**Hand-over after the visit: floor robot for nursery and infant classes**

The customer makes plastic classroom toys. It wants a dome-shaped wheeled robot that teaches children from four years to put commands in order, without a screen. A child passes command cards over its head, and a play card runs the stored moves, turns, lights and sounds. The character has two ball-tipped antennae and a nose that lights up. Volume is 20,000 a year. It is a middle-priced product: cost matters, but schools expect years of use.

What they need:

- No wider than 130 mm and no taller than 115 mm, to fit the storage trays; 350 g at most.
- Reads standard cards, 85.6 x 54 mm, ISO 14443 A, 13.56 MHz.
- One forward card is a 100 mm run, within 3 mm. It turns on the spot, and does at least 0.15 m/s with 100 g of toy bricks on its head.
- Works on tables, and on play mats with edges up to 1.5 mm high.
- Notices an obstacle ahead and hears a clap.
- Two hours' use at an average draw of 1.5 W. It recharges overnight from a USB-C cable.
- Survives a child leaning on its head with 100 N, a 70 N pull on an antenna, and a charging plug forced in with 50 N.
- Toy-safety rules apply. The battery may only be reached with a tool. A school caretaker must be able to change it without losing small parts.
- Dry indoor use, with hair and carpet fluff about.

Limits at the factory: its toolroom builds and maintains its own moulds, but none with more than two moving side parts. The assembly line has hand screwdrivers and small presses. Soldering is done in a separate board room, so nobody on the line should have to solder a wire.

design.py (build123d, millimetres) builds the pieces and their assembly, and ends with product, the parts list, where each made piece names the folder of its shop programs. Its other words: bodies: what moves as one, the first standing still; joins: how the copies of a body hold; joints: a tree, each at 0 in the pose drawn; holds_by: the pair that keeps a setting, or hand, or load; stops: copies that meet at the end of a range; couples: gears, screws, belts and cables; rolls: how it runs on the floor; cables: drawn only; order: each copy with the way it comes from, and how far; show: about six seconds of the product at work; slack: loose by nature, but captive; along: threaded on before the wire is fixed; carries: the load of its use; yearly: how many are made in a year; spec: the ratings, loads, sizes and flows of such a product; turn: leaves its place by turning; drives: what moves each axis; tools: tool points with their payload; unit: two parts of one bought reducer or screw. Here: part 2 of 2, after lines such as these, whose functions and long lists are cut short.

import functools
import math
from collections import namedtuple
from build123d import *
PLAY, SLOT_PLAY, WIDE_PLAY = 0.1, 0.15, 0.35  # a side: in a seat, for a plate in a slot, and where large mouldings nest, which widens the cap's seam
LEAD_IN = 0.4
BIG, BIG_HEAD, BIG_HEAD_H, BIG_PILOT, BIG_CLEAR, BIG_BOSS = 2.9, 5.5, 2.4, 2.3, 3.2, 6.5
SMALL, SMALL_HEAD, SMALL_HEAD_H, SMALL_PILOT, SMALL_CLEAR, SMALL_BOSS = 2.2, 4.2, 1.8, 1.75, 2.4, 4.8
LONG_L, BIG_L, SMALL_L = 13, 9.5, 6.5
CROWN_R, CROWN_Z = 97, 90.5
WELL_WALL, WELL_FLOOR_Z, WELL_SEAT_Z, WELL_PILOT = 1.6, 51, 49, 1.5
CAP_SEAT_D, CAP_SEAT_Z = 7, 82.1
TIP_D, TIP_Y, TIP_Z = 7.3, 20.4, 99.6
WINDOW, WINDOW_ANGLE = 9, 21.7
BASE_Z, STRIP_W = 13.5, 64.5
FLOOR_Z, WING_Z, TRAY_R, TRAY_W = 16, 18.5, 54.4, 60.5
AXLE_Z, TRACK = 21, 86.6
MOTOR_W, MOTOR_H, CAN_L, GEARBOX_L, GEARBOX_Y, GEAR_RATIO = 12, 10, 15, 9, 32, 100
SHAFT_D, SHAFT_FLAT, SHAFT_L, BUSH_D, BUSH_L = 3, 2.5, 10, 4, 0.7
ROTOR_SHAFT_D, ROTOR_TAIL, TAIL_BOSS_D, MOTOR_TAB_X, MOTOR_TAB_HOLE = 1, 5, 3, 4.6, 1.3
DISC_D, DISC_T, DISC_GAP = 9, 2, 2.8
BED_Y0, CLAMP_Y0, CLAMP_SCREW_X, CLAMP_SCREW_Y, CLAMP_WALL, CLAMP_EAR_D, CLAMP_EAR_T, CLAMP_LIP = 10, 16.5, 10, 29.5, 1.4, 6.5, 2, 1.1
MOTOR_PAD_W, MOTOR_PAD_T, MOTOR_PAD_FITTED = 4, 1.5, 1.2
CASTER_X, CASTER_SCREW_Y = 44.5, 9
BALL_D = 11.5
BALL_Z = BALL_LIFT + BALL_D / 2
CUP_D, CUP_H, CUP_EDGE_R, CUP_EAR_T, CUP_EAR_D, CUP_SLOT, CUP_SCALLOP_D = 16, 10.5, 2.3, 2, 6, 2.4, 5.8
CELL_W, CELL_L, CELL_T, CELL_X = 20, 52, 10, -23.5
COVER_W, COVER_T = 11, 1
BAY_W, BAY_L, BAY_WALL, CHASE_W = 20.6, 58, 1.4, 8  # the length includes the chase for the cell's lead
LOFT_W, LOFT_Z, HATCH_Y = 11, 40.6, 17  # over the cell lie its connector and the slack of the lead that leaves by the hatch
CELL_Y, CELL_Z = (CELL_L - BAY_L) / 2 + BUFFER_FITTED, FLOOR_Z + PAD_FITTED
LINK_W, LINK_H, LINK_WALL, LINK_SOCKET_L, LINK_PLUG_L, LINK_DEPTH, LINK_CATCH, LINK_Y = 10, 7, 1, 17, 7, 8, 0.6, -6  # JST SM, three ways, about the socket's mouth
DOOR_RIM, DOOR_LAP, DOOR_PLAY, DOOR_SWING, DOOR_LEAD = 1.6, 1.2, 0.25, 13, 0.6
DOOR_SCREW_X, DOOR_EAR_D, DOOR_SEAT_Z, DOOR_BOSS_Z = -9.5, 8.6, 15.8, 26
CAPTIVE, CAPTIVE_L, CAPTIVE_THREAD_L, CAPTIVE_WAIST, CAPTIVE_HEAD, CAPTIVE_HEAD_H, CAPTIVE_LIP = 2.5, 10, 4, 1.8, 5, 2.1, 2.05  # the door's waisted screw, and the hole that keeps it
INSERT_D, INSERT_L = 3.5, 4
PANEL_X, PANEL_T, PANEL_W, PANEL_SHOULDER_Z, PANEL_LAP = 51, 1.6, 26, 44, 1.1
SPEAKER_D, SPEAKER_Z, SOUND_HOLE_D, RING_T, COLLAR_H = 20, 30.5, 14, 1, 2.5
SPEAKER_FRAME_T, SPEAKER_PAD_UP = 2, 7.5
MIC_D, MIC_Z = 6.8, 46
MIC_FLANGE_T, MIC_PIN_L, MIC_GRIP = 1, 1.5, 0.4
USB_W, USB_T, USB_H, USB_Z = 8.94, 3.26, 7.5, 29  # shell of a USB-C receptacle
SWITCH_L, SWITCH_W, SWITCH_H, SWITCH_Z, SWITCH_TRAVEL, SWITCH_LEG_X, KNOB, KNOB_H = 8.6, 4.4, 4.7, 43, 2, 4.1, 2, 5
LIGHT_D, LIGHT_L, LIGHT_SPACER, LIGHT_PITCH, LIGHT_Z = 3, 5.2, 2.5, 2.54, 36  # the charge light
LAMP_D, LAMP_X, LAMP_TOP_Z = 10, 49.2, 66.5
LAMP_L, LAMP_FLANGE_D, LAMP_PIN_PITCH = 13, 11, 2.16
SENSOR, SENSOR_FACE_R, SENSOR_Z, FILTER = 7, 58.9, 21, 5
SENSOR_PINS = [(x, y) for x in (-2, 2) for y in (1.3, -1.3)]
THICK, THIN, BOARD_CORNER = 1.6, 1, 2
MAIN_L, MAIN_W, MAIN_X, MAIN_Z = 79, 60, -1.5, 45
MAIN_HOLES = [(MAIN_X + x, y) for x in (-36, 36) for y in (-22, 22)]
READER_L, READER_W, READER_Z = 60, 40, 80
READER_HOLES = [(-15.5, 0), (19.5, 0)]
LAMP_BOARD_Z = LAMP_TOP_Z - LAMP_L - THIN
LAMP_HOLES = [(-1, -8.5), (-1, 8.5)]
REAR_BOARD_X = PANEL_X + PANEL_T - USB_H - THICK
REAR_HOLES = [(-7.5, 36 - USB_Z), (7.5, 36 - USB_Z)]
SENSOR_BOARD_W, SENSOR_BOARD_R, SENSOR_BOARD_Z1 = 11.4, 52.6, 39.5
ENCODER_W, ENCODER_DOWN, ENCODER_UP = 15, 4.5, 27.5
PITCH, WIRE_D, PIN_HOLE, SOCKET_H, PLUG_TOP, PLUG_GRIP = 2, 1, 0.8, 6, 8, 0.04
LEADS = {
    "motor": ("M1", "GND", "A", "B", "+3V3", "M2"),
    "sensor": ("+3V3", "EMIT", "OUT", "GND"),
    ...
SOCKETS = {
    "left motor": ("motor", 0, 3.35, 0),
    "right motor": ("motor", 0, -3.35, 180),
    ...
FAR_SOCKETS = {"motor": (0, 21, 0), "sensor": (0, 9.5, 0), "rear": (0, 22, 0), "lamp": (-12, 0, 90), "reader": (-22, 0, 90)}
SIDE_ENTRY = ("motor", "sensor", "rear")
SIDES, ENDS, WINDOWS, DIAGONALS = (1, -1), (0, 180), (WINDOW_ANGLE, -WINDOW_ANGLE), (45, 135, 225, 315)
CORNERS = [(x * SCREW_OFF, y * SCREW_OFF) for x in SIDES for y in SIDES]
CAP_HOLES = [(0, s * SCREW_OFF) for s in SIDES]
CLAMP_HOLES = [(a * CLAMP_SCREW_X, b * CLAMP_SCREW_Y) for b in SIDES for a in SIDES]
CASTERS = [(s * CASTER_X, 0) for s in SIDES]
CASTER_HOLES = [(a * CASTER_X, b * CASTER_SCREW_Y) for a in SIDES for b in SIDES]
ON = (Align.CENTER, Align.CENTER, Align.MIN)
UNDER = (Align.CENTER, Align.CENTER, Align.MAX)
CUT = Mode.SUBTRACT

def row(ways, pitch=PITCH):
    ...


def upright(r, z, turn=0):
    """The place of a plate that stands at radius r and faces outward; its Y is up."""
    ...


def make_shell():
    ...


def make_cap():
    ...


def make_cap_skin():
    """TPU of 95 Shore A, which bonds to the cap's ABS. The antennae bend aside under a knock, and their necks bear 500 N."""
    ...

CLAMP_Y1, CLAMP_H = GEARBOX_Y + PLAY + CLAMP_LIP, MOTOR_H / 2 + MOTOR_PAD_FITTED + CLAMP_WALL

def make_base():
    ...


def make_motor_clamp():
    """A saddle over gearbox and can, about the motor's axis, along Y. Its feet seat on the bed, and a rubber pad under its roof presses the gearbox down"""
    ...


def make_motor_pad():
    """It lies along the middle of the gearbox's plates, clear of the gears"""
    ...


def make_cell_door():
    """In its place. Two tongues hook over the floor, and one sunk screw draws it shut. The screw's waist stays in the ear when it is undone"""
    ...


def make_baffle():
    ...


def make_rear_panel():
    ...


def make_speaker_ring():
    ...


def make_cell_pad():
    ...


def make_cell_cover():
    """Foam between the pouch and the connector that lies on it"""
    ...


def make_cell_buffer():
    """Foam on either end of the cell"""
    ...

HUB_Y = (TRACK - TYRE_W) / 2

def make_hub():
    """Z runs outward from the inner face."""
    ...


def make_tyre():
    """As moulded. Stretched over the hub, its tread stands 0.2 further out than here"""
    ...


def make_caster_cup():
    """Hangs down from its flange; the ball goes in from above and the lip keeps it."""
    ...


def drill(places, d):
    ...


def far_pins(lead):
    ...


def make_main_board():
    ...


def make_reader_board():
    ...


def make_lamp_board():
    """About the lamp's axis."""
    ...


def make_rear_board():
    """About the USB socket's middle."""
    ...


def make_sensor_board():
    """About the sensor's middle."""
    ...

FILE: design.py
def make_encoder_board():
    """About the motor's axis."""
    with BuildPart() as board:
        with BuildSketch():
            with Locations((0, (ENCODER_UP - ENCODER_DOWN) / 2)):
                RectangleRounded(ENCODER_W, ENCODER_UP + ENCODER_DOWN, BOARD_CORNER / 2)
            Circle(TAIL_BOSS_D / 2 + PLAY, mode=CUT)
            drill([(s * MOTOR_TAB_X, 0) for s in SIDES], MOTOR_TAB_HOLE)
            drill(far_pins("motor"), PIN_HOLE)
        extrude(amount=THIN)
    return board.part


# ---------------------------------------------------------------- bought parts


def make_screw(d, length, head, height, shank=None):
    """shank: its outline from the tip up to the head, if it isn't a tapping screw's."""
    shank = shank or [(0.1 * d, -length), (d / 2, 0.8 * d - length), (d / 2, 0)]
    with BuildPart() as screw:
        with BuildSketch(Plane.XZ):
            with BuildLine():
                Polyline((0.3 * head, height), (0, height), (0, -length), *shank, (head / 2, 0), (head / 2, height / 2))
                RadiusArc((head / 2, height / 2), (0.3 * head, height), -0.4 * head)
            make_face()
        revolve(axis=Axis.Z)
        for turn in (0, 90):
            with BuildSketch(Plane.XZ.rotated((0, 0, turn))):
                Polygon((-0.3 * head, height), (-0.08 * head, 0.3 * height), (0.08 * head, 0.3 * height), (0.3 * head, height), align=None)
            extrude(amount=0.06 * head, both=True, mode=CUT)
    return screw.part


def make_door_screw():
    r, waist, shoulder = CAPTIVE / 2, CAPTIVE_WAIST / 2, CAPTIVE_THREAD_L - CAPTIVE_L
    return make_screw(CAPTIVE, CAPTIVE_L, CAPTIVE_HEAD, CAPTIVE_HEAD_H, [(waist, -CAPTIVE_L), (r, LEAD_IN - CAPTIVE_L), (r, shoulder), (waist, shoulder), (waist, 0)])


def make_insert():
    with BuildPart() as insert:
        Cylinder(INSERT_D / 2, INSERT_L, align=UNDER)
        Hole(CAPTIVE / 2)
    return insert.part


def make_ball():
    with BuildPart() as ball:
        Sphere(BALL_D / 2)
    return ball.part


def make_gearbox():
    """The gearmotor's parts lie about its front face, shaft along +Z."""
    with BuildPart() as gearbox:
        with Locations(*[(0, 0, z) for z in (-0.4, -GEARBOX_L / 2, 0.4 - GEARBOX_L)]):
            Box(MOTOR_W, MOTOR_H, 0.8)
        with Locations(*[(s * 4.7, s * 3.7) for s in SIDES]):
            Cylinder(1, GEARBOX_L, align=UNDER)
        with Locations(*[(s * 3.3, -s * 2.4) for s in SIDES]):
            Cylinder(2.3, GEARBOX_L, align=UNDER)
        Cylinder(BUSH_D / 2, BUSH_L, align=ON)
        Cylinder(SHAFT_D / 2 + 0.02, 3 * GEARBOX_L, mode=CUT)
    return gearbox.part


def make_output_shaft():
    with BuildPart() as shaft:
        with Locations((0, 0, -GEARBOX_L / 2 - 0.4)):
            Cylinder(SHAFT_D / 2, SHAFT_L + GEARBOX_L / 2 + 0.4, align=ON)
        chamfer(shaft.edges().sort_by(Axis.Z)[-1], 0.3)
        with Locations((0, SHAFT_FLAT, 1.5)):
            Box(SHAFT_D, SHAFT_D, SHAFT_L, align=ON, mode=CUT)
    return shaft.part


def make_motor():
    back = -GEARBOX_L - CAN_L
    with BuildPart() as motor:
        with BuildSketch(Plane.XY.offset(-GEARBOX_L)):
            Circle(MOTOR_W / 2)
            Rectangle(MOTOR_W, MOTOR_H, mode=Mode.INTERSECT)
        extrude(amount=-CAN_L)
        with Locations((0, 0, back)):
            Cylinder(TAIL_BOSS_D / 2, THIN, align=UNDER)
            with GridLocations(2 * MOTOR_TAB_X, 0, 2, 1):
                Box(0.3, 1.2, THIN + 0.8, align=UNDER)
        with Locations((0, 0, back + CAN_L / 2)):
            Cylinder(3.7, CAN_L - 3, mode=CUT)
            Cylinder(ROTOR_SHAFT_D / 2 + 0.02, 2 * CAN_L, mode=CUT)
    return motor.part


def make_rotor():
    back = -GEARBOX_L - CAN_L
    with BuildPart() as rotor:
        with Locations((0, 0, back - ROTOR_TAIL)):
            Cylinder(ROTOR_SHAFT_D / 2, ROTOR_TAIL + CAN_L + 3, align=ON)
        with Locations((0, 0, back + CAN_L / 2)):
            Cylinder(3.5, CAN_L - 3.2)
        with Locations((0, 0, 1 - GEARBOX_L)):
            Cylinder(1.4, 2.5, align=ON)
    return rotor.part


def make_magnet_disc():
    with BuildPart() as disc:
        Cylinder(DISC_D / 2, DISC_T, align=UNDER)
        Hole((ROTOR_SHAFT_D - 0.02) / 2)
    return disc.part


def make_cell():
    with BuildPart() as cell:
        Box(CELL_W, CELL_L, CELL_T, align=ON)
        fillet(cell.edges().filter_by(Axis.Y), 2.5)
    return cell.part


def make_cell_socket():
    """The half of the in-line connector on the robot's lead. Its mouth looks along +Y, with the latch's tooth on top."""
    with BuildPart() as socket:
        Box(LINK_W, LINK_SOCKET_L, LINK_H, align=(Align.CENTER, Align.MAX, Align.CENTER))
        Box(LINK_W - 2 * LINK_WALL, 2 * LINK_DEPTH, LINK_H - 2 * LINK_WALL, mode=CUT)
        with BuildSketch(Plane.YZ), Locations((-LINK_DEPTH / 2, LINK_H / 2)):
            Polygon((0, 0), (3 * LINK_CATCH, 0), (0, LINK_CATCH), align=None)
        extrude(amount=LINK_W / 5, both=True)
    return socket.part


def make_cell_plug():
    """The half on the cell's lead, with its latch."""
    hook, under = -LINK_DEPTH / 2 - PLAY, LINK_H / 2 + PLAY
    arm, back = under + LINK_CATCH, under + LINK_CATCH + 0.8
    with BuildPart() as plug:
        Box(LINK_W, LINK_PLUG_L, LINK_H, align=(Align.CENTER, Align.MIN, Align.CENTER))
        Box(LINK_W - 2 * (LINK_WALL + PLAY), 2 * (LINK_DEPTH - 1), LINK_H - 2 * (LINK_WALL + PLAY))
        with BuildSketch(Plane.YZ):
            Polygon((LINK_PLUG_L, 0), (LINK_PLUG_L, back), (hook - 2, back), (hook - 2, arm), (hook - 0.5, under), (hook, under), (hook, arm), (LINK_PLUG_L - 2, arm), (LINK_PLUG_L - 2, 0), align=None)
        extrude(amount=LINK_W / 5, both=True)
    return plug.part


def make_charge_light():
    with BuildPart() as light:
        Cylinder(LIGHT_D / 2, LIGHT_SPACER + LIGHT_L - LIGHT_D / 2, align=ON)
        with Locations((0, 0, LIGHT_SPACER + LIGHT_L - LIGHT_D / 2)):
            Sphere(LIGHT_D / 2, arc_size1=0, align=ON)
        Box(3 * LIGHT_PITCH - 1, LIGHT_D + 1, LIGHT_SPACER, align=ON)
        with GridLocations(LIGHT_PITCH, 0, 3, 1):
            Box(0.5, 0.5, THICK + 1, align=UNDER)
    return light.part


def make_speaker():
    """Its face is at z = 0 and looks along +Z."""
    with BuildPart() as speaker:
        Cylinder(SPEAKER_D / 2, SPEAKER_FRAME_T, align=UNDER)
        Cylinder(5, SPEAKER_FRAME_T + 1.5, align=UNDER)
        Cylinder(SOUND_HOLE_D / 2 + 0.5, 0.5, align=UNDER, mode=CUT)
        with Locations(*[(x, SPEAKER_PAD_UP, -SPEAKER_FRAME_T) for x in row(2)]):
            Box(1.4, 2, 0.3, align=UNDER)
    return speaker.part


def make_microphone():
    with BuildPart() as microphone:
        Cylinder(MIC_D / 2, PANEL_T + 2, align=ON)
        Cylinder(MIC_D / 2 + 0.5, MIC_FLANGE_T, align=UNDER)
        with Locations(*[(x, 0, -MIC_FLANGE_T) for x in row(2)]):
            Cylinder(0.3, MIC_PIN_L, align=UNDER)
    return microphone.part


def make_lamp():
    with BuildPart() as lamp:
        Cylinder(LAMP_D / 2, LAMP_L - LAMP_D / 2, align=ON)
        with Locations((0, 0, LAMP_L - LAMP_D / 2)):
            Sphere(LAMP_D / 2, arc_size1=0, align=ON)
        Cylinder(LAMP_FLANGE_D / 2, 2, align=ON)
        with GridLocations(0, LAMP_PIN_PITCH, 1, 4):
            Box(0.5, 0.5, THIN + 1, align=UNDER)
    return lamp.part


SENSOR_H = SENSOR_FACE_R - SENSOR_BOARD_R - THIN


def make_sensor():
    with BuildPart() as sensor:
        Box(SENSOR, SENSOR, SENSOR_H, align=ON)
        with Locations((0, 0, SENSOR_H)):
            Box(FILTER, FILTER, 1, align=UNDER, mode=CUT)
        with Locations(*SENSOR_PINS):
            Box(0.5, 0.5, THIN + 1, align=UNDER)
    return sensor.part


def make_sensor_filter():
    with BuildPart() as window:
        Box(FILTER, FILTER, 1, align=UNDER)
    return window.part


def make_usb_socket():
    with BuildPart() as socket:
        with BuildSketch():
            RectangleRounded(USB_W, USB_T, 1.3)
        extrude(amount=USB_H)
        with BuildSketch(Plane.XY.offset(USB_H)):
            RectangleRounded(8.34, 2.56, 1.1)
            Rectangle(6.7, 0.7, mode=CUT)
        extrude(amount=-6.2, mode=CUT)
    return socket.part


def make_switch():
    with BuildPart() as body:
        Box(SWITCH_L, SWITCH_W, SWITCH_H, align=ON)
        with Locations((0, 0, SWITCH_H - 0.4)):
            Box(KNOB + 2 * SWITCH_TRAVEL + SWITCH_TRAVEL, SWITCH_W - 1, 2, align=UNDER, mode=CUT)
            Box(KNOB + SWITCH_TRAVEL + 2 * PLAY, KNOB + 2 * PLAY, 1, align=ON, mode=CUT)
        with GridLocations(PITCH, 0, 3, 1):
            Box(0.5, 0.3, THICK + 1.2, align=UNDER)
        with GridLocations(2 * SWITCH_LEG_X, 0, 2, 1):
            Box(0.4, 1.2, THICK + 1.2, align=UNDER)
    return body.part


def make_switch_knob():
    with BuildPart() as knob:
        with Locations((0, 0, SWITCH_H - 0.45)):
            Box(KNOB + 2 * SWITCH_TRAVEL, SWITCH_W - 1.1, 1.9, align=UNDER)
            Box(KNOB, KNOB, KNOB_H + 0.45, align=ON)
    return knob.part


def plug_outline(ways, grip=0):
    """The section of a JST PH plug, with the key that fits one way round."""
    with BuildSketch() as outline:
        with Locations((0, -0.55)):
            Rectangle((ways - 1) * PITCH + 2.9 + grip, 3.5 + grip)
        with Locations((0, 1.2)):
            Rectangle((ways - 1) * PITCH - 1, 1)
    return outline.sketch


def socket_body(ways):
    with BuildPart() as body:
        with Locations((0, -0.55)):
            Box((ways - 1) * PITCH + 3.9, 4.5, SOCKET_H, align=ON)
        extrude(Pos(0, 0, 1.2) * plug_outline(ways), amount=SOCKET_H, mode=CUT)
    return body.part


@functools.cache
def make_socket(ways):
    with BuildPart() as socket:
        add(socket_body(ways))
        with GridLocations(PITCH, 0, ways, 1):
            Box(0.5, 0.5, THICK + 1.8, align=UNDER)
    return socket.part


LYING = Pos(0, -0.25, 2.8) * Rot(90, 0, 0)  # the body of a side-entry socket, and its plug


@functools.cache
def make_side_socket(ways):
    """Its mouth looks along -Y; its pins are clipped."""
    with BuildPart() as socket:
        add(LYING * socket_body(ways))
        with GridLocations(PITCH, 0, ways, 1), Locations((0, 0, 3)):
            Box(0.5, 0.7, 3 + THICK + 1, align=UNDER)
    return socket.part


@functools.cache
def make_plug(ways):
    with BuildPart() as plug:
        extrude(Pos(0, 0, 1.2) * plug_outline(ways, PLUG_GRIP), amount=PLUG_TOP - 1.2)
        with Locations((0, -0.55, PLUG_TOP)):
            Box((ways - 1) * PITCH + 3.8, 4.5, 1, align=UNDER)
    return plug.part


# ---------------------------------------------------------------- places

DRIVES = [upright(GEARBOX_Y, AXLE_Z, turn) for turn in (90, -90)]
ENCODERS = [drive * Pos(0, 0, -GEARBOX_L - CAN_L) * Rot(0, 180, 0) for drive in DRIVES]
SENSOR_BOARDS = [upright(SENSOR_BOARD_R, SENSOR_Z, s * WINDOW_ANGLE) for s in SIDES]
MAIN_BOARD = Pos(0, 0, MAIN_Z)
LAMP_BOARD = Pos(LAMP_X, 0, LAMP_BOARD_Z)
REAR_BOARD = upright(REAR_BOARD_X, USB_Z, 180)
READER_BOARD = Pos(0, 0, READER_Z) * Rot(180, 0, 0)
SPEAKER = upright(PANEL_X - RING_T, SPEAKER_Z)
MICROPHONE = upright(PANEL_X, MIC_Z)
SWITCH = REAR_BOARD * Pos(0, SWITCH_Z - USB_Z, THICK)
LINK = Pos(CELL_X, LINK_Y, CELL_Z + CELL_T + COVER_T + LINK_H / 2)
FLIP = Rot(180, 0, 0)
# The board at each lead's far end: its copy, place and thickness
FAR_BOARDS = {
    "left motor": ("Encoder board-1", ENCODERS[0], THIN), "right motor": ("Encoder board-2", ENCODERS[1], THIN),
    "left sensor": ("Sensor board-1", SENSOR_BOARDS[0], THIN), "right sensor": ("Sensor board-2", SENSOR_BOARDS[1], THIN),
    "rear": ("Rear board-1", REAR_BOARD, THICK), "lamp": ("Lamp board-1", LAMP_BOARD, THIN), "reader": ("Reader board-1", READER_BOARD, THICK),
}
Connector = namedtuple("Connector", "board socket socket_place plug plug_place")


def connectors():
    """Each socket with its plug, by their copies' names: those on the main board, and those at the leads' far ends."""
    named = []

    def numbered(piece):
        named.append(piece)
        return f"{piece}-{named.count(piece)}"

    def pair(name, board, place, lying=False):
        ways = len(LEADS[SOCKETS[name][0]])
        return Connector(board, numbered(f"{'Side socket' if lying else 'Socket'} PH{ways}"), place, numbered(f"Plug PH{ways}"), place * LYING if lying else place)

    near = {name: pair(name, "Main board-1", MAIN_BOARD * Pos(x, y, THICK) * Rot(0, 0, turn)) for name, (_, x, y, turn) in SOCKETS.items()}
    far = {}
    for name, (board, place, thickness) in FAR_BOARDS.items():
        lead = SOCKETS[name][0]
        x, y, turn = FAR_SOCKETS[lead]
        far[name] = pair(name, board, place * Pos(x, y, 0) * (FLIP if lead in SIDE_ENTRY else Pos(0, 0, thickness) * Rot(0, 0, turn)), lead in SIDE_ENTRY)
    return near, far


NEAR, FAR_END = connectors()
CONNECTORS = [*NEAR.values(), *FAR_END.values()]


def places(piece):
    """Where the copies of a socket or plug lie."""
    return [place for c in CONNECTORS for name, place in ((c.socket, c.socket_place), (c.plug, c.plug_place)) if name.startswith(piece + "-")]


if __name__ == "__main__":
    long_screw, big_screw = (make_screw(BIG, length, BIG_HEAD, BIG_HEAD_H) for length in (LONG_L, BIG_L))
    small_screw = make_screw(SMALL, SMALL_L, SMALL_HEAD, SMALL_HEAD_H)
    hub, tyre, cup, ball, clamp, pad = make_hub(), make_tyre(), make_caster_cup(), make_ball(), make_motor_clamp(), make_motor_pad()
    motor, rotor, gearbox, shaft, disc, encoder = make_motor(), make_rotor(), make_gearbox(), make_output_shaft(), make_magnet_disc(), make_encoder_board()
    buffer, sensor_board, sensor, sensor_filter = make_cell_buffer(), make_sensor_board(), make_sensor(), make_sensor_filter()
    assembly = Compound(children=[
        Location() * make_base(),  # Base-1
        Location() * make_shell(),  # Shell-1
        Location() * make_cap(),  # Cap-1
        Location() * make_cap_skin(),  # Cap skin-1
        *[Pos(x, y, WELL_FLOOR_Z) * long_screw for x, y in CORNERS],  # Shell screw
        *[Pos(x, y, CAP_SEAT_Z) * big_screw for x, y in CAP_HOLES],  # Cap screw
        *[Pos(x, y, BASE_Z) * cup for x, y in CASTERS],  # Caster cup
        *[Pos(x, y, BALL_Z) * ball for x, y in CASTERS],  # Ball
        *[Pos(x, y, BASE_Z - CUP_EAR_T) * FLIP * big_screw for x, y in CASTER_HOLES],  # Caster screw
        *[drive * motor for drive in DRIVES],  # Motor
        *[drive * rotor for drive in DRIVES],  # Rotor
        *[drive * gearbox for drive in DRIVES],  # Gearbox
        *[drive * shaft for drive in DRIVES],  # Output shaft
        *[place * encoder for place in ENCODERS],  # Encoder board
        *[drive * Pos(0, 0, -GEARBOX_L - CAN_L - DISC_GAP) * disc for drive in DRIVES],  # Magnet disc
        *[drive * Pos(0, 0, HUB_Y - GEARBOX_Y) * hub for drive in DRIVES],  # Hub
        *[drive * Pos(0, 0, HUB_Y - GEARBOX_Y) * tyre for drive in DRIVES],  # Tyre
        *[Pos(0, 0, AXLE_Z) * Rot(0, 0, turn) * clamp for turn in ENDS],  # Motor clamp
        *[Pos(0, s * (GEARBOX_Y - GEARBOX_L / 2), AXLE_Z + CLAMP_H - CLAMP_WALL - MOTOR_PAD_T) * pad for s in SIDES],  # Motor pad
        *[Pos(x, y, AXLE_Z + CLAMP_EAR_T) * small_screw for x, y in CLAMP_HOLES],  # Clamp screw
        Pos(CELL_X, CELL_Y, FLOOR_Z) * make_cell_pad(),  # Cell pad-1
        Pos(CELL_X, CELL_Y, CELL_Z) * make_cell(),  # Cell-1
        *[Pos(CELL_X, CELL_Y, 0) * upright(CELL_L / 2, CELL_Z + CELL_T / 2, s * 90) * buffer for s in SIDES],  # Cell buffer
        Pos(CELL_X, CELL_Y, CELL_Z + CELL_T) * make_cell_cover(),  # Cell cover-1
        LINK * make_cell_socket(),  # Cell socket-1
        LINK * make_cell_plug(),  # Cell plug-1
        Location() * make_cell_door(),  # Cell door-1
        Pos(DOOR_SCREW_X, 0, DOOR_BOSS_Z) * make_insert(),  # Door insert-1
        Pos(DOOR_SCREW_X, 0, DOOR_SEAT_Z) * FLIP * make_door_screw(),  # Door screw-1
        *[place * sensor_board for place in SENSOR_BOARDS],  # Sensor board
        *[place * Pos(0, 0, THIN) * sensor for place in SENSOR_BOARDS],  # Obstacle sensor
        *[place * Pos(0, 0, THIN + SENSOR_H) * sensor_filter for place in SENSOR_BOARDS],  # Sensor filter
        upright(PANEL_X, FLOOR_Z) * make_baffle(),  # Baffle-1
        SPEAKER * make_speaker_ring(),  # Speaker ring-1
        SPEAKER * make_speaker(),  # Speaker-1
        MICROPHONE * make_microphone(),  # Microphone-1
        upright(PANEL_X, FLOOR_Z, 180) * make_rear_panel(),  # Rear panel-1
        REAR_BOARD * make_rear_board(),  # Rear board-1
        REAR_BOARD * Pos(0, 0, THICK) * make_usb_socket(),  # USB socket-1
        REAR_BOARD * Pos(0, LIGHT_Z - USB_Z, THICK) * make_charge_light(),  # Charge light-1
        SWITCH * make_switch(),  # Power switch-1
        SWITCH * Pos(-SWITCH_TRAVEL / 2, 0, 0) * make_switch_knob(),  # Switch knob-1
        *[REAR_BOARD * Pos(x, y, 0) * FLIP * small_screw for x, y in REAR_HOLES],  # Rear board screw
        MAIN_BOARD * make_main_board(),  # Main board-1
        *[MAIN_BOARD * Pos(x, y, THICK) * big_screw for x, y in MAIN_HOLES],  # Main board screw
        *[place * make_socket(2) for place in places("Socket PH2")],  # Socket PH2
        *[place * make_socket(3) for place in places("Socket PH3")],  # Socket PH3
        *[place * make_socket(4) for place in places("Socket PH4")],  # Socket PH4
        *[place * make_socket(5) for place in places("Socket PH5")],  # Socket PH5
        *[place * make_socket(6) for place in places("Socket PH6")],  # Socket PH6
        *[place * make_socket(7) for place in places("Socket PH7")],  # Socket PH7
        *[place * make_socket(8) for place in places("Socket PH8")],  # Socket PH8
        *[place * make_side_socket(4) for place in places("Side socket PH4")],  # Side socket PH4
        *[place * make_side_socket(6) for place in places("Side socket PH6")],  # Side socket PH6
        *[place * make_side_socket(7) for place in places("Side socket PH7")],  # Side socket PH7
        *[place * make_plug(2) for place in places("Plug PH2")],  # Plug PH2
        *[place * make_plug(3) for place in places("Plug PH3")],  # Plug PH3
        *[place * make_plug(4) for place in places("Plug PH4")],  # Plug PH4
        *[place * make_plug(5) for place in places("Plug PH5")],  # Plug PH5
        *[place * make_plug(6) for place in places("Plug PH6")],  # Plug PH6
        *[place * make_plug(7) for place in places("Plug PH7")],  # Plug PH7
        *[place * make_plug(8) for place in places("Plug PH8")],  # Plug PH8
        LAMP_BOARD * make_lamp_board(),  # Lamp board-1
        LAMP_BOARD * Pos(0, 0, THIN) * make_lamp(),  # Lamp-1
        *[LAMP_BOARD * Pos(x, y, 0) * FLIP * small_screw for x, y in LAMP_HOLES],  # Lamp board screw
        READER_BOARD * make_reader_board(),  # Reader board-1
        *[READER_BOARD * Pos(x, y, THICK) * small_screw for x, y in READER_HOLES],  # Reader screw
    ])


# ---------------------------------------------------------------- wiring

UP, DOWN, FORE, AFT, LEFT = Vector(0, 0, 1), Vector(0, 0, -1), Vector(1, 0, 0), Vector(-1, 0, 0), Vector(0, 1, 0)
PLUG_Z = MAIN_Z + THICK + PLUG_TOP
BEND_R, SPARE = 4.5, 4  # each lead rises by SPARE over its plug, so that the plug can be drawn
WIRE_COLOURS = {"GND": "black", "SPK-": "black", "+3V3": "red", "VSYS": "red", "VBUS": "red", "CELL+": "red", "SPK+": "red", "M1": "white", "M2": "white"}
SIGNAL_COLOURS = ("yellow", "green", "blue", "grey")


def ribbon(lead, stations):
    """A lead's wires side by side, through stations of place, heading and the way across from pin 1."""
    return [
        {"d": WIRE_D, "finish": WIRE_COLOURS.get(net, SIGNAL_COLOURS[k % 4]) + " plastic", "through": [["chassis", list(Vector(p) + side * s), list(d)] for p, d, side in stations]}
        for k, (net, s) in enumerate(zip(LEADS[lead], row(len(LEADS[lead])))) if net
    ]


def harness(socket, way, start=None):
    """A lead from its far plug, or from the station start, by the way's points, into its plug on the main board."""
    plug = Plane(NEAR[socket].plug_place).offset(PLUG_TOP)
    if not start:
        far = Plane(FAR_END[socket].plug_place).offset(PLUG_TOP)
        start = (far.origin, far.z_dir, far.x_dir)
    return ribbon(SOCKETS[socket][0], [start, *[(p, d, plug.x_dir) for p, d in way], (plug.origin, DOWN, plug.x_dir)])


def over(socket, x, y, z=PLUG_Z + SPARE):
    """Rising at x, y to the height z, and in an arch over to the socket."""
    here, there = Vector(x, y, z), Vector(*SOCKETS[socket][1:3], z)
    rise = min((there - here).length / 2, BEND_R)
    return [(here, UP), ((here + there) / 2 + UP * rise, (there - here).normalized()), (there, DOWN)]


def jumper(socket, **height):
    """A lead whose far plug also points up."""
    far = Plane(FAR_END[socket].plug_place).offset(PLUG_TOP).origin
    return harness(socket, over(socket, far.X, far.Y, **height))


RISE_X = MAIN_X + MAIN_L / 2 + 2.5
CHASE_Y, LINK_Z, SLACK_Z, CHASE_R = BAY_L / 2 - 1.2, LINK.position.Z, LOFT_Z - 1, 3.2
cables = []
for side in ("left", "right"):
    cables += jumper(f"{side} motor") + jumper(f"{side} sensor")
cables += jumper("rear", z=PLUG_Z + 2 * SPARE) + jumper("lamp", z=PLUG_Z + 2 * SPARE)
# the cell's own lead turns up in the chase, and runs back over the cell to its plug
cables += ribbon("cell", [(p, d, FORE) for p, d in (
    ((CELL_X, CELL_Y + CELL_L / 2, CELL_Z + CELL_T / 2), LEFT), ((CELL_X, CHASE_Y, CELL_Z + CELL_T / 2 + CHASE_R), UP), ((CELL_X, CHASE_Y, LINK_Z - CHASE_R), UP),
    ((CELL_X, CHASE_Y - CHASE_R, LINK_Z), -LEFT), ((CELL_X, LINK_Y + LINK_PLUG_L, LINK_Z), -LEFT))])
# the robot's lead doubles back under the loft's roof: its socket draws out 35 mm below the base, where fingers plug the cell on
tail = LINK_Y - LINK_SOCKET_L
cables += harness("cell", [
    ((CELL_X, tail - CHASE_R, (LINK_Z + SLACK_Z) / 2), UP), ((CELL_X, tail, SLACK_Z), LEFT), ((CELL_X, CHASE_Y - CHASE_R, SLACK_Z), LEFT), ((CELL_X, CHASE_Y, SLACK_Z + CHASE_R), UP),
    *over("cell", CELL_X, CHASE_Y)], ((CELL_X, tail, LINK_Z), -LEFT, FORE))
cables += harness("speaker", [((RISE_X + 1, -6, 40), Vector(-0.3, -1, 0.3).normalized()), *over("speaker", RISE_X, SOCKETS["speaker"][2])],
                  ((SPEAKER * Pos(0, SPEAKER_PAD_UP, -SPEAKER_FRAME_T - 0.3)).position, AFT, LEFT))
cables += harness("microphone", [((RISE_X + 2, 7, MIC_Z + 0.5), Vector(-0.5, 1, 0.2).normalized()), ((RISE_X, SOCKETS["microphone"][2], LAMP_BOARD_Z), UP), *over("microphone", RISE_X, SOCKETS["microphone"][2])],
                  ((MICROPHONE * Pos(0, 0, -MIC_FLANGE_T - MIC_PIN_L)).position, AFT, LEFT))
cables += harness("reader", [((-18, 0, 66.5), FORE), ((-2, 0, 73.5), FORE), ((12, 0, 73.5), FORE), ((16, 0, 69.5), DOWN), ((12, 0, 65.5), AFT), ((-6, 0, 65.5), AFT), ((-22, 0, PLUG_Z + 1), DOWN)])


# ---------------------------------------------------------------- product

CYAN = "#14c8eb plastic"
GEARMOTOR = "N20 DC motor 6 V 0.36 A with 100:1 spur gearbox and rear shaft"
IR_SENSOR = "reflective infrared obstacle sensor 7 x 7, 3.3 V"
SLIDE_SWITCH = "slide switch SS-12D07, SPDT 30 V 0.3 A, 2 mm travel, 5 mm knob"
WAYS = sorted({len(nets) for nets in LEADS.values()})
ABOVE, BELOW = [0, 0, 1], [0, 0, -1]
LATE = ("lamp", "reader")  # plugged through the shell's opening
STEP = 100  # the run that one card calls


def copies(name, count):
    return [f"{name}-{k + 1}" for k in range(count)]


def made(folder, material, finish):
    return {"folder": folder, "material": material, "finish": finish}


def screws(size, *names):
    return {name: {"bought": f"TAPPING {size}", "finish": "blackened steel"} for name in names}


def run_to(x):
    ball = round(math.degrees(2 * x / BALL_D))
    return {"roll": x, "front ball.turn": ball, "rear ball.turn": ball}


def socket_step(board):
    sockets = [c for c in CONNECTORS if c.board == board]
    return {"put": [c.socket for c in sockets], "from": [round(v, 4) for v in Plane(sockets[0].socket_place).z_dir], "travel": 6}

def drive_steps(k, s):
    return [
        {"group": f"wheel {k}", "steps": [{"put": [f"Hub-{k}"]}, {"put": [f"Tyre-{k}"], "from": [0, s, 0], "travel": 25}]},
        {"group": f"encoder {k}", "steps": [{"put": [f"Encoder board-{k}"]}, socket_step(f"Encoder board-{k}")]},
        {"group": f"drive {k}", "steps": [
            {"put": [f"Motor-{k}", f"Rotor-{k}", f"Gearbox-{k}", f"Output shaft-{k}"]},
            {"put": [f"@encoder {k}"], "from": [0, -s, 0], "travel": 10},
            {"put": [f"Magnet disc-{k}"], "from": [0, -s, 0], "travel": 6},
            {"put": [f"@wheel {k}"], "from": [0, s, 0], "travel": 15}]},
        {"put": [f"@drive {k}"], "from": ABOVE, "travel": 55},
        {"group": f"clamp {k}", "steps": [{"put": [f"Motor clamp-{k}"]}, {"put": [f"Motor pad-{k}"], "from": BELOW, "travel": 10}]},
        {"put": [f"@clamp {k}"], "from": ABOVE, "travel": 30},
    ]


def caster_steps(k):
    return [
        {"group": f"caster {k}", "steps": [{"put": [f"Caster cup-{k}"]}, {"put": [f"Ball-{k}"], "from": ABOVE, "travel": 15}]},
        {"put": [f"@caster {k}"], "from": BELOW, "travel": 10},
    ]


def sensor_steps(k):
    return [
        {"group": f"sensor {k}", "steps": [
            {"put": [f"Sensor board-{k}"]},
            socket_step(f"Sensor board-{k}"),
            {"put": [f"Obstacle sensor-{k}", f"Sensor filter-{k}"], "from": list(Plane(SENSOR_BOARDS[k - 1]).z_dir), "travel": 6}]},
        {"put": [f"@sensor {k}"], "from": ABOVE, "travel": 35},
    ]


product = {
    "name": "Card-programmed dome robot",
    "yearly": 20000,
    "pieces": {
        "Base": made("base", "ABS", CYAN),
        "Shell": made("shell", "ABS", CYAN),
        "Cap": made("cap", "ABS", CYAN),
        "Cap skin": made("cap_skin", "TPU", CYAN),
        "Caster cup": made("caster_cup", "acetal (POM)", CYAN),
        "Hub": made("hub", "ABS", "#d2d2d2 plastic"),
        "Tyre": made("tyre", "rubber NR", "black rubber"),
        "Motor clamp": made("motor_clamp", "ABS", "white plastic"),
        "Motor pad": made("motor_pad", "rubber NBR", "black rubber"),
        "Cell door": made("cell_door", "ABS", CYAN),
        "Baffle": made("baffle", "ABS", "black plastic"),
        "Rear panel": made("rear_panel", "ABS", CYAN),
        "Speaker ring": made("speaker_ring", "foam", "black foam"),
        "Cell pad": made("cell_pad", "foam", "black foam"),
        "Cell buffer": made("cell_buffer", "foam", "black foam"),
        "Cell cover": made("cell_cover", "foam", "black foam"),
        "Main board": made("main_board", "FR4", "green plastic"),
        "Reader board": made("reader_board", "FR4", "#1030b0 plastic"),
        "Rear board": made("rear_board", "FR4", "green plastic"),
        "Lamp board": made("lamp_board", "FR4", "green plastic"),
        "Sensor board": made("sensor_board", "FR4", "#0a0ac8 plastic"),
        "Encoder board": made("encoder_board", "FR4", "green plastic"),
        "Motor": {"bought": GEARMOTOR, "material": "steel", "finish": "zinc steel", "grams": 6},
        "Rotor": {"bought": GEARMOTOR, "material": "steel", "finish": "copper", "grams": 2.5},
        "Gearbox": {"bought": GEARMOTOR, "material": "brass", "finish": "brass", "grams": 4.5},
        "Output shaft": {"bought": GEARMOTOR, "material": "steel", "finish": "steel", "grams": 0.8},
        "Magnet disc": {"bought": "encoder magnet disc 9 x 2, six poles, 1 mm bore", "material": "bonded ferrite", "finish": "dark grey plastic", "grams": 0.5},
        "Ball": {"bought": f"BALL {BALL_D}", "finish": "chrome"},
        "Cell": {"bought": "lithium-polymer cell 102050, 3.7 V 1000 mAh, with protection circuit and 10k thermistor", "finish": "aluminium", "grams": 21},
        "Cell socket": {"bought": "JST SMR-03V-B in-line receptacle with crimp pins, 3 A", "material": "PA6", "finish": "black plastic", "grams": 0.8},
        "Cell plug": {"bought": "JST SMP-03V-BC latching plug with crimp contacts, 3 A", "material": "PA6", "finish": "black plastic", "grams": 0.6},
        "Charge light": {"bought": "red and green LED 3 mm, common anode, 2 x 20 mA, on a spacer", "finish": "white plastic", "grams": 0.2},
        "Speaker": {"bought": "speaker 20 mm, 8 ohm 1 W, with its lead fitted", "finish": "black plastic", "grams": 2.5},
        "Microphone": {"bought": "electret microphone 4 mm in a 6.8 mm silicone boot, with its lead fitted", "material": "silicone", "finish": "white plastic", "grams": 0.4},
        "Lamp": {"bought": "RGB LED 10 mm, diffused, common anode, 3 x 20 mA", "finish": "white plastic", "grams": 1.1},
        "Obstacle sensor": {"bought": IR_SENSOR, "finish": "black plastic", "grams": 0.4},
        "Sensor filter": {"bought": IR_SENSOR, "finish": "#0a0ae0 plastic", "grams": 0.03},
        "USB socket": {"bought": "USB-C receptacle, 16 pins, upright, 5 V 3 A", "finish": "stainless steel", "grams": 0.7},
        "Power switch": {"bought": SLIDE_SWITCH, "finish": "zinc steel", "grams": 0.6},
        "Switch knob": {"bought": SLIDE_SWITCH, "finish": "black plastic", "grams": 0.1},
        **{f"Socket PH{ways}": {"bought": f"JST B{ways}B-PH-K header, 2 A", "finish": "white plastic", "grams": round(0.07 * ways, 2)} for ways in WAYS},
        **{f"Side socket PH{ways}": {"bought": f"JST S{ways}B-PH-K side-entry header, 2 A", "finish": "white plastic", "grams": round(0.08 * ways, 2)} for ways in (len(LEADS[lead]) for lead in SIDE_ENTRY)},
        **{f"Plug PH{ways}": {"bought": f"JST PHR-{ways} plug with crimp contacts, 2 A", "finish": "white plastic", "grams": round(0.08 * ways, 2)} for ways in WAYS},
        **screws(f"{BIG}x{LONG_L}", "Shell screw"),
        **screws(f"{BIG}x{BIG_L}", "Cap screw", "Caster screw", "Main board screw"),
        **screws(f"{SMALL}x{SMALL_L}", "Clamp screw", "Rear board screw", "Lamp board screw", "Reader screw"),
        "Door screw": {"bought": f"captive pan head screw M{CAPTIVE}x{CAPTIVE_L}, thread-rolling, {CAPTIVE_THREAD_L} mm of thread on a {CAPTIVE_WAIST} mm waist", "material": "steel", "finish": "blackened steel", "grams": 0.5,
                       "threads": [{"male": True, "d": CAPTIVE, "pitch": 0.45, "from": [0, 0, CAPTIVE_THREAD_L - CAPTIVE_L], "to": [0, 0, -CAPTIVE_L]}]},
        "Door insert": {"bought": f"INSERT M{CAPTIVE}x{INSERT_L}", "finish": "brass"},
    },
    "bodies": {
        "chassis": ["Base-1"],
        "left wheel": ["Hub-1", "Tyre-1", "Output shaft-1"],
        "right wheel": ["Hub-2", "Tyre-2", "Output shaft-2"],
        "left rotor": ["Rotor-1", "Magnet disc-1"],
        "right rotor": ["Rotor-2", "Magnet disc-2"],
        "front ball": ["Ball-1"],
        "rear ball": ["Ball-2"],
        "switch knob": ["Switch knob-1"],
    },
    "joins": [
        *[[f"{a}-{k}", f"{b}-{k}", how] for k in (1, 2) for a, b, how in (
            ("Hub", "Output shaft", "press"), ("Tyre", "Hub", "press"), ("Magnet disc", "Rotor", "press"),
            ("Motor pad", "Motor clamp", "glue"), ("Encoder board", "Motor", "solder"), ("Obstacle sensor", "Sensor board", "solder"))],
        ["Cap skin-1", "Cap-1", "overmould"],
        ["Door insert-1", "Base-1", "press"],
        *[[c.socket, c.board, "solder"] for c in CONNECTORS],
        *[[c.plug, c.socket, "press"] for c in CONNECTORS],  # a friction lock that fingers undo
        ["Cell plug-1", "Cell socket-1", "snap"],
        *[[name, "Cell-1", "glue"] for name in (*copies("Cell buffer", 2), "Cell cover-1")],
        ["Charge light-1", "Rear board-1", "solder"],
        ["Lamp-1", "Lamp board-1", "solder"],
        ["USB socket-1", "Rear board-1", "solder"],
        ["Power switch-1", "Rear board-1", "solder"],
        ["Speaker ring-1", "Baffle-1", "glue"],
        ["Speaker-1", "Speaker ring-1", "glue"],
        ["Microphone-1", "Baffle-1", "press"],
        ["Cell pad-1", "Cell door-1", "glue"],
    ],
    "joints": [
        *[{"name": f"{side} {part}", "type": "hinge", "on": "chassis", "moves": f"{side} {part}", "at": [0, s * y, AXLE_Z], "axis": [0, 1, 0]}
          for part, y in (("wheel", GEARBOX_Y), ("rotor", GEARBOX_Y - GEARBOX_L - CAN_L / 2)) for s, side in zip(SIDES, ("left", "right"))],
        *[{"name": name, "type": "ball", "on": "chassis", "moves": name, "at": [s * CASTER_X, 0, BALL_Z], "axis": [0, 1, 0], "slack": True}
          for s, name in zip(SIDES, ("front ball", "rear ball"))],
        {"name": "power", "type": "slide", "on": "chassis", "moves": "switch knob", "at": list((SWITCH * Pos(0, 0, SWITCH_H - 1)).position), "axis": [0, -1, 0],
         "range": [0, SWITCH_TRAVEL], "holds_by": ["Switch knob-1", "Power switch-1"]},
    ],
    "stops": [{"joint": "power", "at": at, "between": ["Switch knob-1", "Power switch-1"]} for at in (0, SWITCH_TRAVEL)],
    "couples": [{"follows": f"{side} rotor", "drive": f"{side} wheel", "ratio": GEAR_RATIO, "between": [f"Rotor-{k}", f"Output shaft-{k}"], "unit": True}
                for k, side in ((1, "left"), (2, "right"))],
    # The gearmotor would stall at 0.09 N m and 0.36 A. Its bridge stops at 0.22 A, which gives 0.05 N m: the tyres slip at 0.04, with the payload on
    "drives": [{"joint": f"{side} wheel", "by": [f"Motor-{k}", f"Rotor-{k}"], "rated": 0.025, "peak": 0.05, "speed": 540} for k, side in ((1, "left"), (2, "right"))],
    "rolls": {"along": [1, 0, 0], "wheels": [["left wheel", "Tyre-1"], ["right wheel", "Tyre-2"]]},
    "tools": [{"on": "Cap-1", "at": [0, 0, CROWN_Z], "payload_kg": 0.1}],
    "carries": [{"on": ["Cap-1"], "newtons": 100}],  # a child leans on it
    # Supply rails
    #   VBUS  5 V from the USB socket, by the rear lead: 0.26 A to the TP4056 charger, and up to 1 A through a Schottky diode to VPWR
    #   VBAT  3.7 V from the cell, by its in-line connector (3 A), the cell lead (2 A) and a 1.5 A resettable fuse; a SiS415DNT passes it to VPWR only while USB is out, so that a charge can end
    #   VSYS  from VPWR through a second SiS415DNT, whose gate the power switch works by the rear lead, and which so cuts both drives; feeds the boost stage, the regulator, the amplifier and the lamp.
    #         0.4 A running; with both bridges at their limit 1.4 A, and 2.9 V from a cell that is down to 3.4 V
    #   VM    6 V, 0.44 A at most, from the MT3608 boost stage, to the DRV8833 (1.5 A a bridge). An SMBJ7.0A holds it under 9 V when the robot is pushed along
    #   +3V3  3.3 V 0.2 A from the AP2112K, to the ATmega32U4, the sound memory, the reader, the encoders and the sensors
    # Loads and inputs
    #   left and right motor, limited to 0.22 A (0.8 W in a blocked motor): bridges A and B, wires M1 and M2 of the motor leads; braked by shorting
    #   encoders: wires A and B of the motor leads, to interrupt pins
    #   obstacle sensors: EMIT from one transistor, OUT to an analogue input each, by the sensor leads
    #   lamp: three outputs, by the lamp lead;  speaker: PAM8302A, by the speaker lead;  microphone: a transistor stage and an analogue input, by its lead
    #   charge light: the charger's two status outputs, by the rear lead; red while it charges and green when full, also with the robot switched off
    #   USB data: past a TPD2EUSB30 suppressor at the socket, by the rear lead, to the controller
    #   card reader: SPI, by the reader lead, which has a loop of slack for lifting the cap
    "cables": cables,
    # The leads come crimped, with both their plugs. None is fitted until the main board is screwed down, and then each is plugged from above
    "order": [
        {"put": ["Base-1"]},
        {"put": ["Door insert-1"], "from": ABOVE, "travel": 20},
        *caster_steps(1), *caster_steps(2),
        {"put": copies("Caster screw", 4), "from": BELOW, "travel": 22},
        *drive_steps(1, 1), *drive_steps(2, -1),
        {"put": copies("Clamp screw", 4), "from": ABOVE, "travel": 35},
        *sensor_steps(1), *sensor_steps(2),
        {"group": "controller", "steps": [{"put": ["Main board-1"]}, socket_step("Main board-1")]},
        {"put": ["@controller"], "from": ABOVE, "travel": 15},
        {"put": copies("Main board screw", 4), "from": ABOVE, "travel": 20},
        {"group": "sound", "steps": [
            {"put": ["Baffle-1"]},
            {"put": ["Speaker ring-1", "Microphone-1"], "from": [-1, 0, 0], "travel": 8},
            {"put": ["Speaker-1"], "from": [-1, 0, 0], "travel": 8}]},
        {"put": ["@sound"], "from": ABOVE, "travel": 40},
        {"group": "rear board", "steps": [
            {"put": ["Rear board-1"]},
            {"put": ["USB socket-1", "Charge light-1"], "from": [-1, 0, 0], "travel": 5},
            {"put": ["Power switch-1", "Switch knob-1"], "from": [-1, 0, 0], "travel": 6},
            socket_step("Rear board-1")]},
        {"group": "rear", "steps": [
            {"put": ["Rear panel-1"]},
            {"put": ["@rear board"], "from": [1, 0, 0], "travel": 12},
            {"put": copies("Rear board screw", 2), "from": [1, 0, 0], "travel": 10}]},
        {"put": ["@rear"], "from": ABOVE, "travel": 40},
        {"put": [c.plug for name, c in FAR_END.items() if name not in LATE], "from": ABOVE, "travel": 20},
        # the cell lead's plug is fed up through the bay's hatch and the board's open notch
        {"put": [c.plug for name, c in NEAR.items() if name not in LATE], "from": ABOVE, "travel": 10},
        {"group": "lamp", "steps": [
            {"put": ["Lamp board-1"]},
            {"put": ["Lamp-1"], "from": ABOVE, "travel": 5},
            socket_step("Lamp board-1"),
            {"put": [FAR_END["lamp"].plug], "from": ABOVE, "travel": 10}]},
        {"group": "shell", "steps": [
            {"put": ["Shell-1"]},
            {"put": ["@lamp"], "from": BELOW, "travel": 55},
            {"put": copies("Lamp board screw", 2), "from": BELOW, "travel": 45}]},
        {"put": ["@shell"], "from": ABOVE, "travel": 50},
        {"put": copies("Shell screw", 4), "from": ABOVE, "travel": 45},
        {"put": [NEAR[name].plug for name in LATE], "from": ABOVE, "travel": 35},
        {"group": "reader", "steps": [{"put": ["Reader board-1"]}, socket_step("Reader board-1")]},
        {"group": "cap", "steps": [
            {"put": ["Cap-1"]},
            {"put": ["Cap skin-1"], "from": ABOVE, "travel": 15},  # moulded on
            {"put": ["@reader"], "from": BELOW, "travel": 8},
            {"put": copies("Reader screw", 2), "from": BELOW, "travel": 10},
            {"put": [FAR_END["reader"].plug], "from": BELOW, "travel": 10}]},  # with the cap held over the opening
        {"put": ["@cap"], "from": ABOVE, "travel": 15},
        {"put": copies("Cap screw", 2), "from": ABOVE, "travel": 15},
        {"group": "link", "steps": [{"put": ["Cell socket-1"]}, {"put": ["Cell plug-1"], "from": [0, 1, 0], "travel": 10}]},
        {"put": ["@link"], "from": BELOW, "travel": 32},
        {"group": "cell", "steps": [
            {"put": ["Cell-1"]},
            {"put": ["Cell cover-1"], "from": ABOVE, "travel": 5},
            *[{"put": [f"Cell buffer-{k}"], "from": [0, s, 0], "travel": 5} for k, s in enumerate(SIDES, 1)]]},
        {"put": ["@cell"], "from": BELOW, "travel": 20},
        {"group": "door", "steps": [{"put": ["Cell door-1"]}, {"put": ["Cell pad-1"], "from": ABOVE, "travel": 5}]},
        {"put": ["@door"], "turn": {"at": [CELL_X - BAY_W / 2 - PLAY, 0, FLOOR_Z], "axis": [0, 1, 0], "angle": DOOR_SWING}, "path": [[3, 0, -0.6], [0, 0, -12]]},
        {"put": ["Door screw-1"], "from": BELOW, "travel": 15},  # it rolls its way through the door's ear, and stays captive there
    ],
    "show": [
        {"move": {"power": SWITCH_TRAVEL}, "seconds": 0.4},
        {"move": run_to(STEP), "seconds": 1.2},
        {"move": run_to(2 * STEP), "seconds": 1.2},
        {"light": True, "seconds": 1},
        {"move": run_to(0), "seconds": 2.2},
    ],
    "spec": {"size": [116, 116, 103], "grams": 270, "volts": 3.7, "watts": 1.5, "run_hours": 2, "loads": [
        {"on": "Cap skin-1", "newtons": 70, "way": ABOVE, "at": [0, TIP_Y, TIP_Z]},  # a child's pull
        {"on": "USB socket-1", "newtons": 50, "way": [1, 0, 0], "at": [-PANEL_X - PANEL_T, 0, USB_Z]},  # a plug forced in
    ]},
}
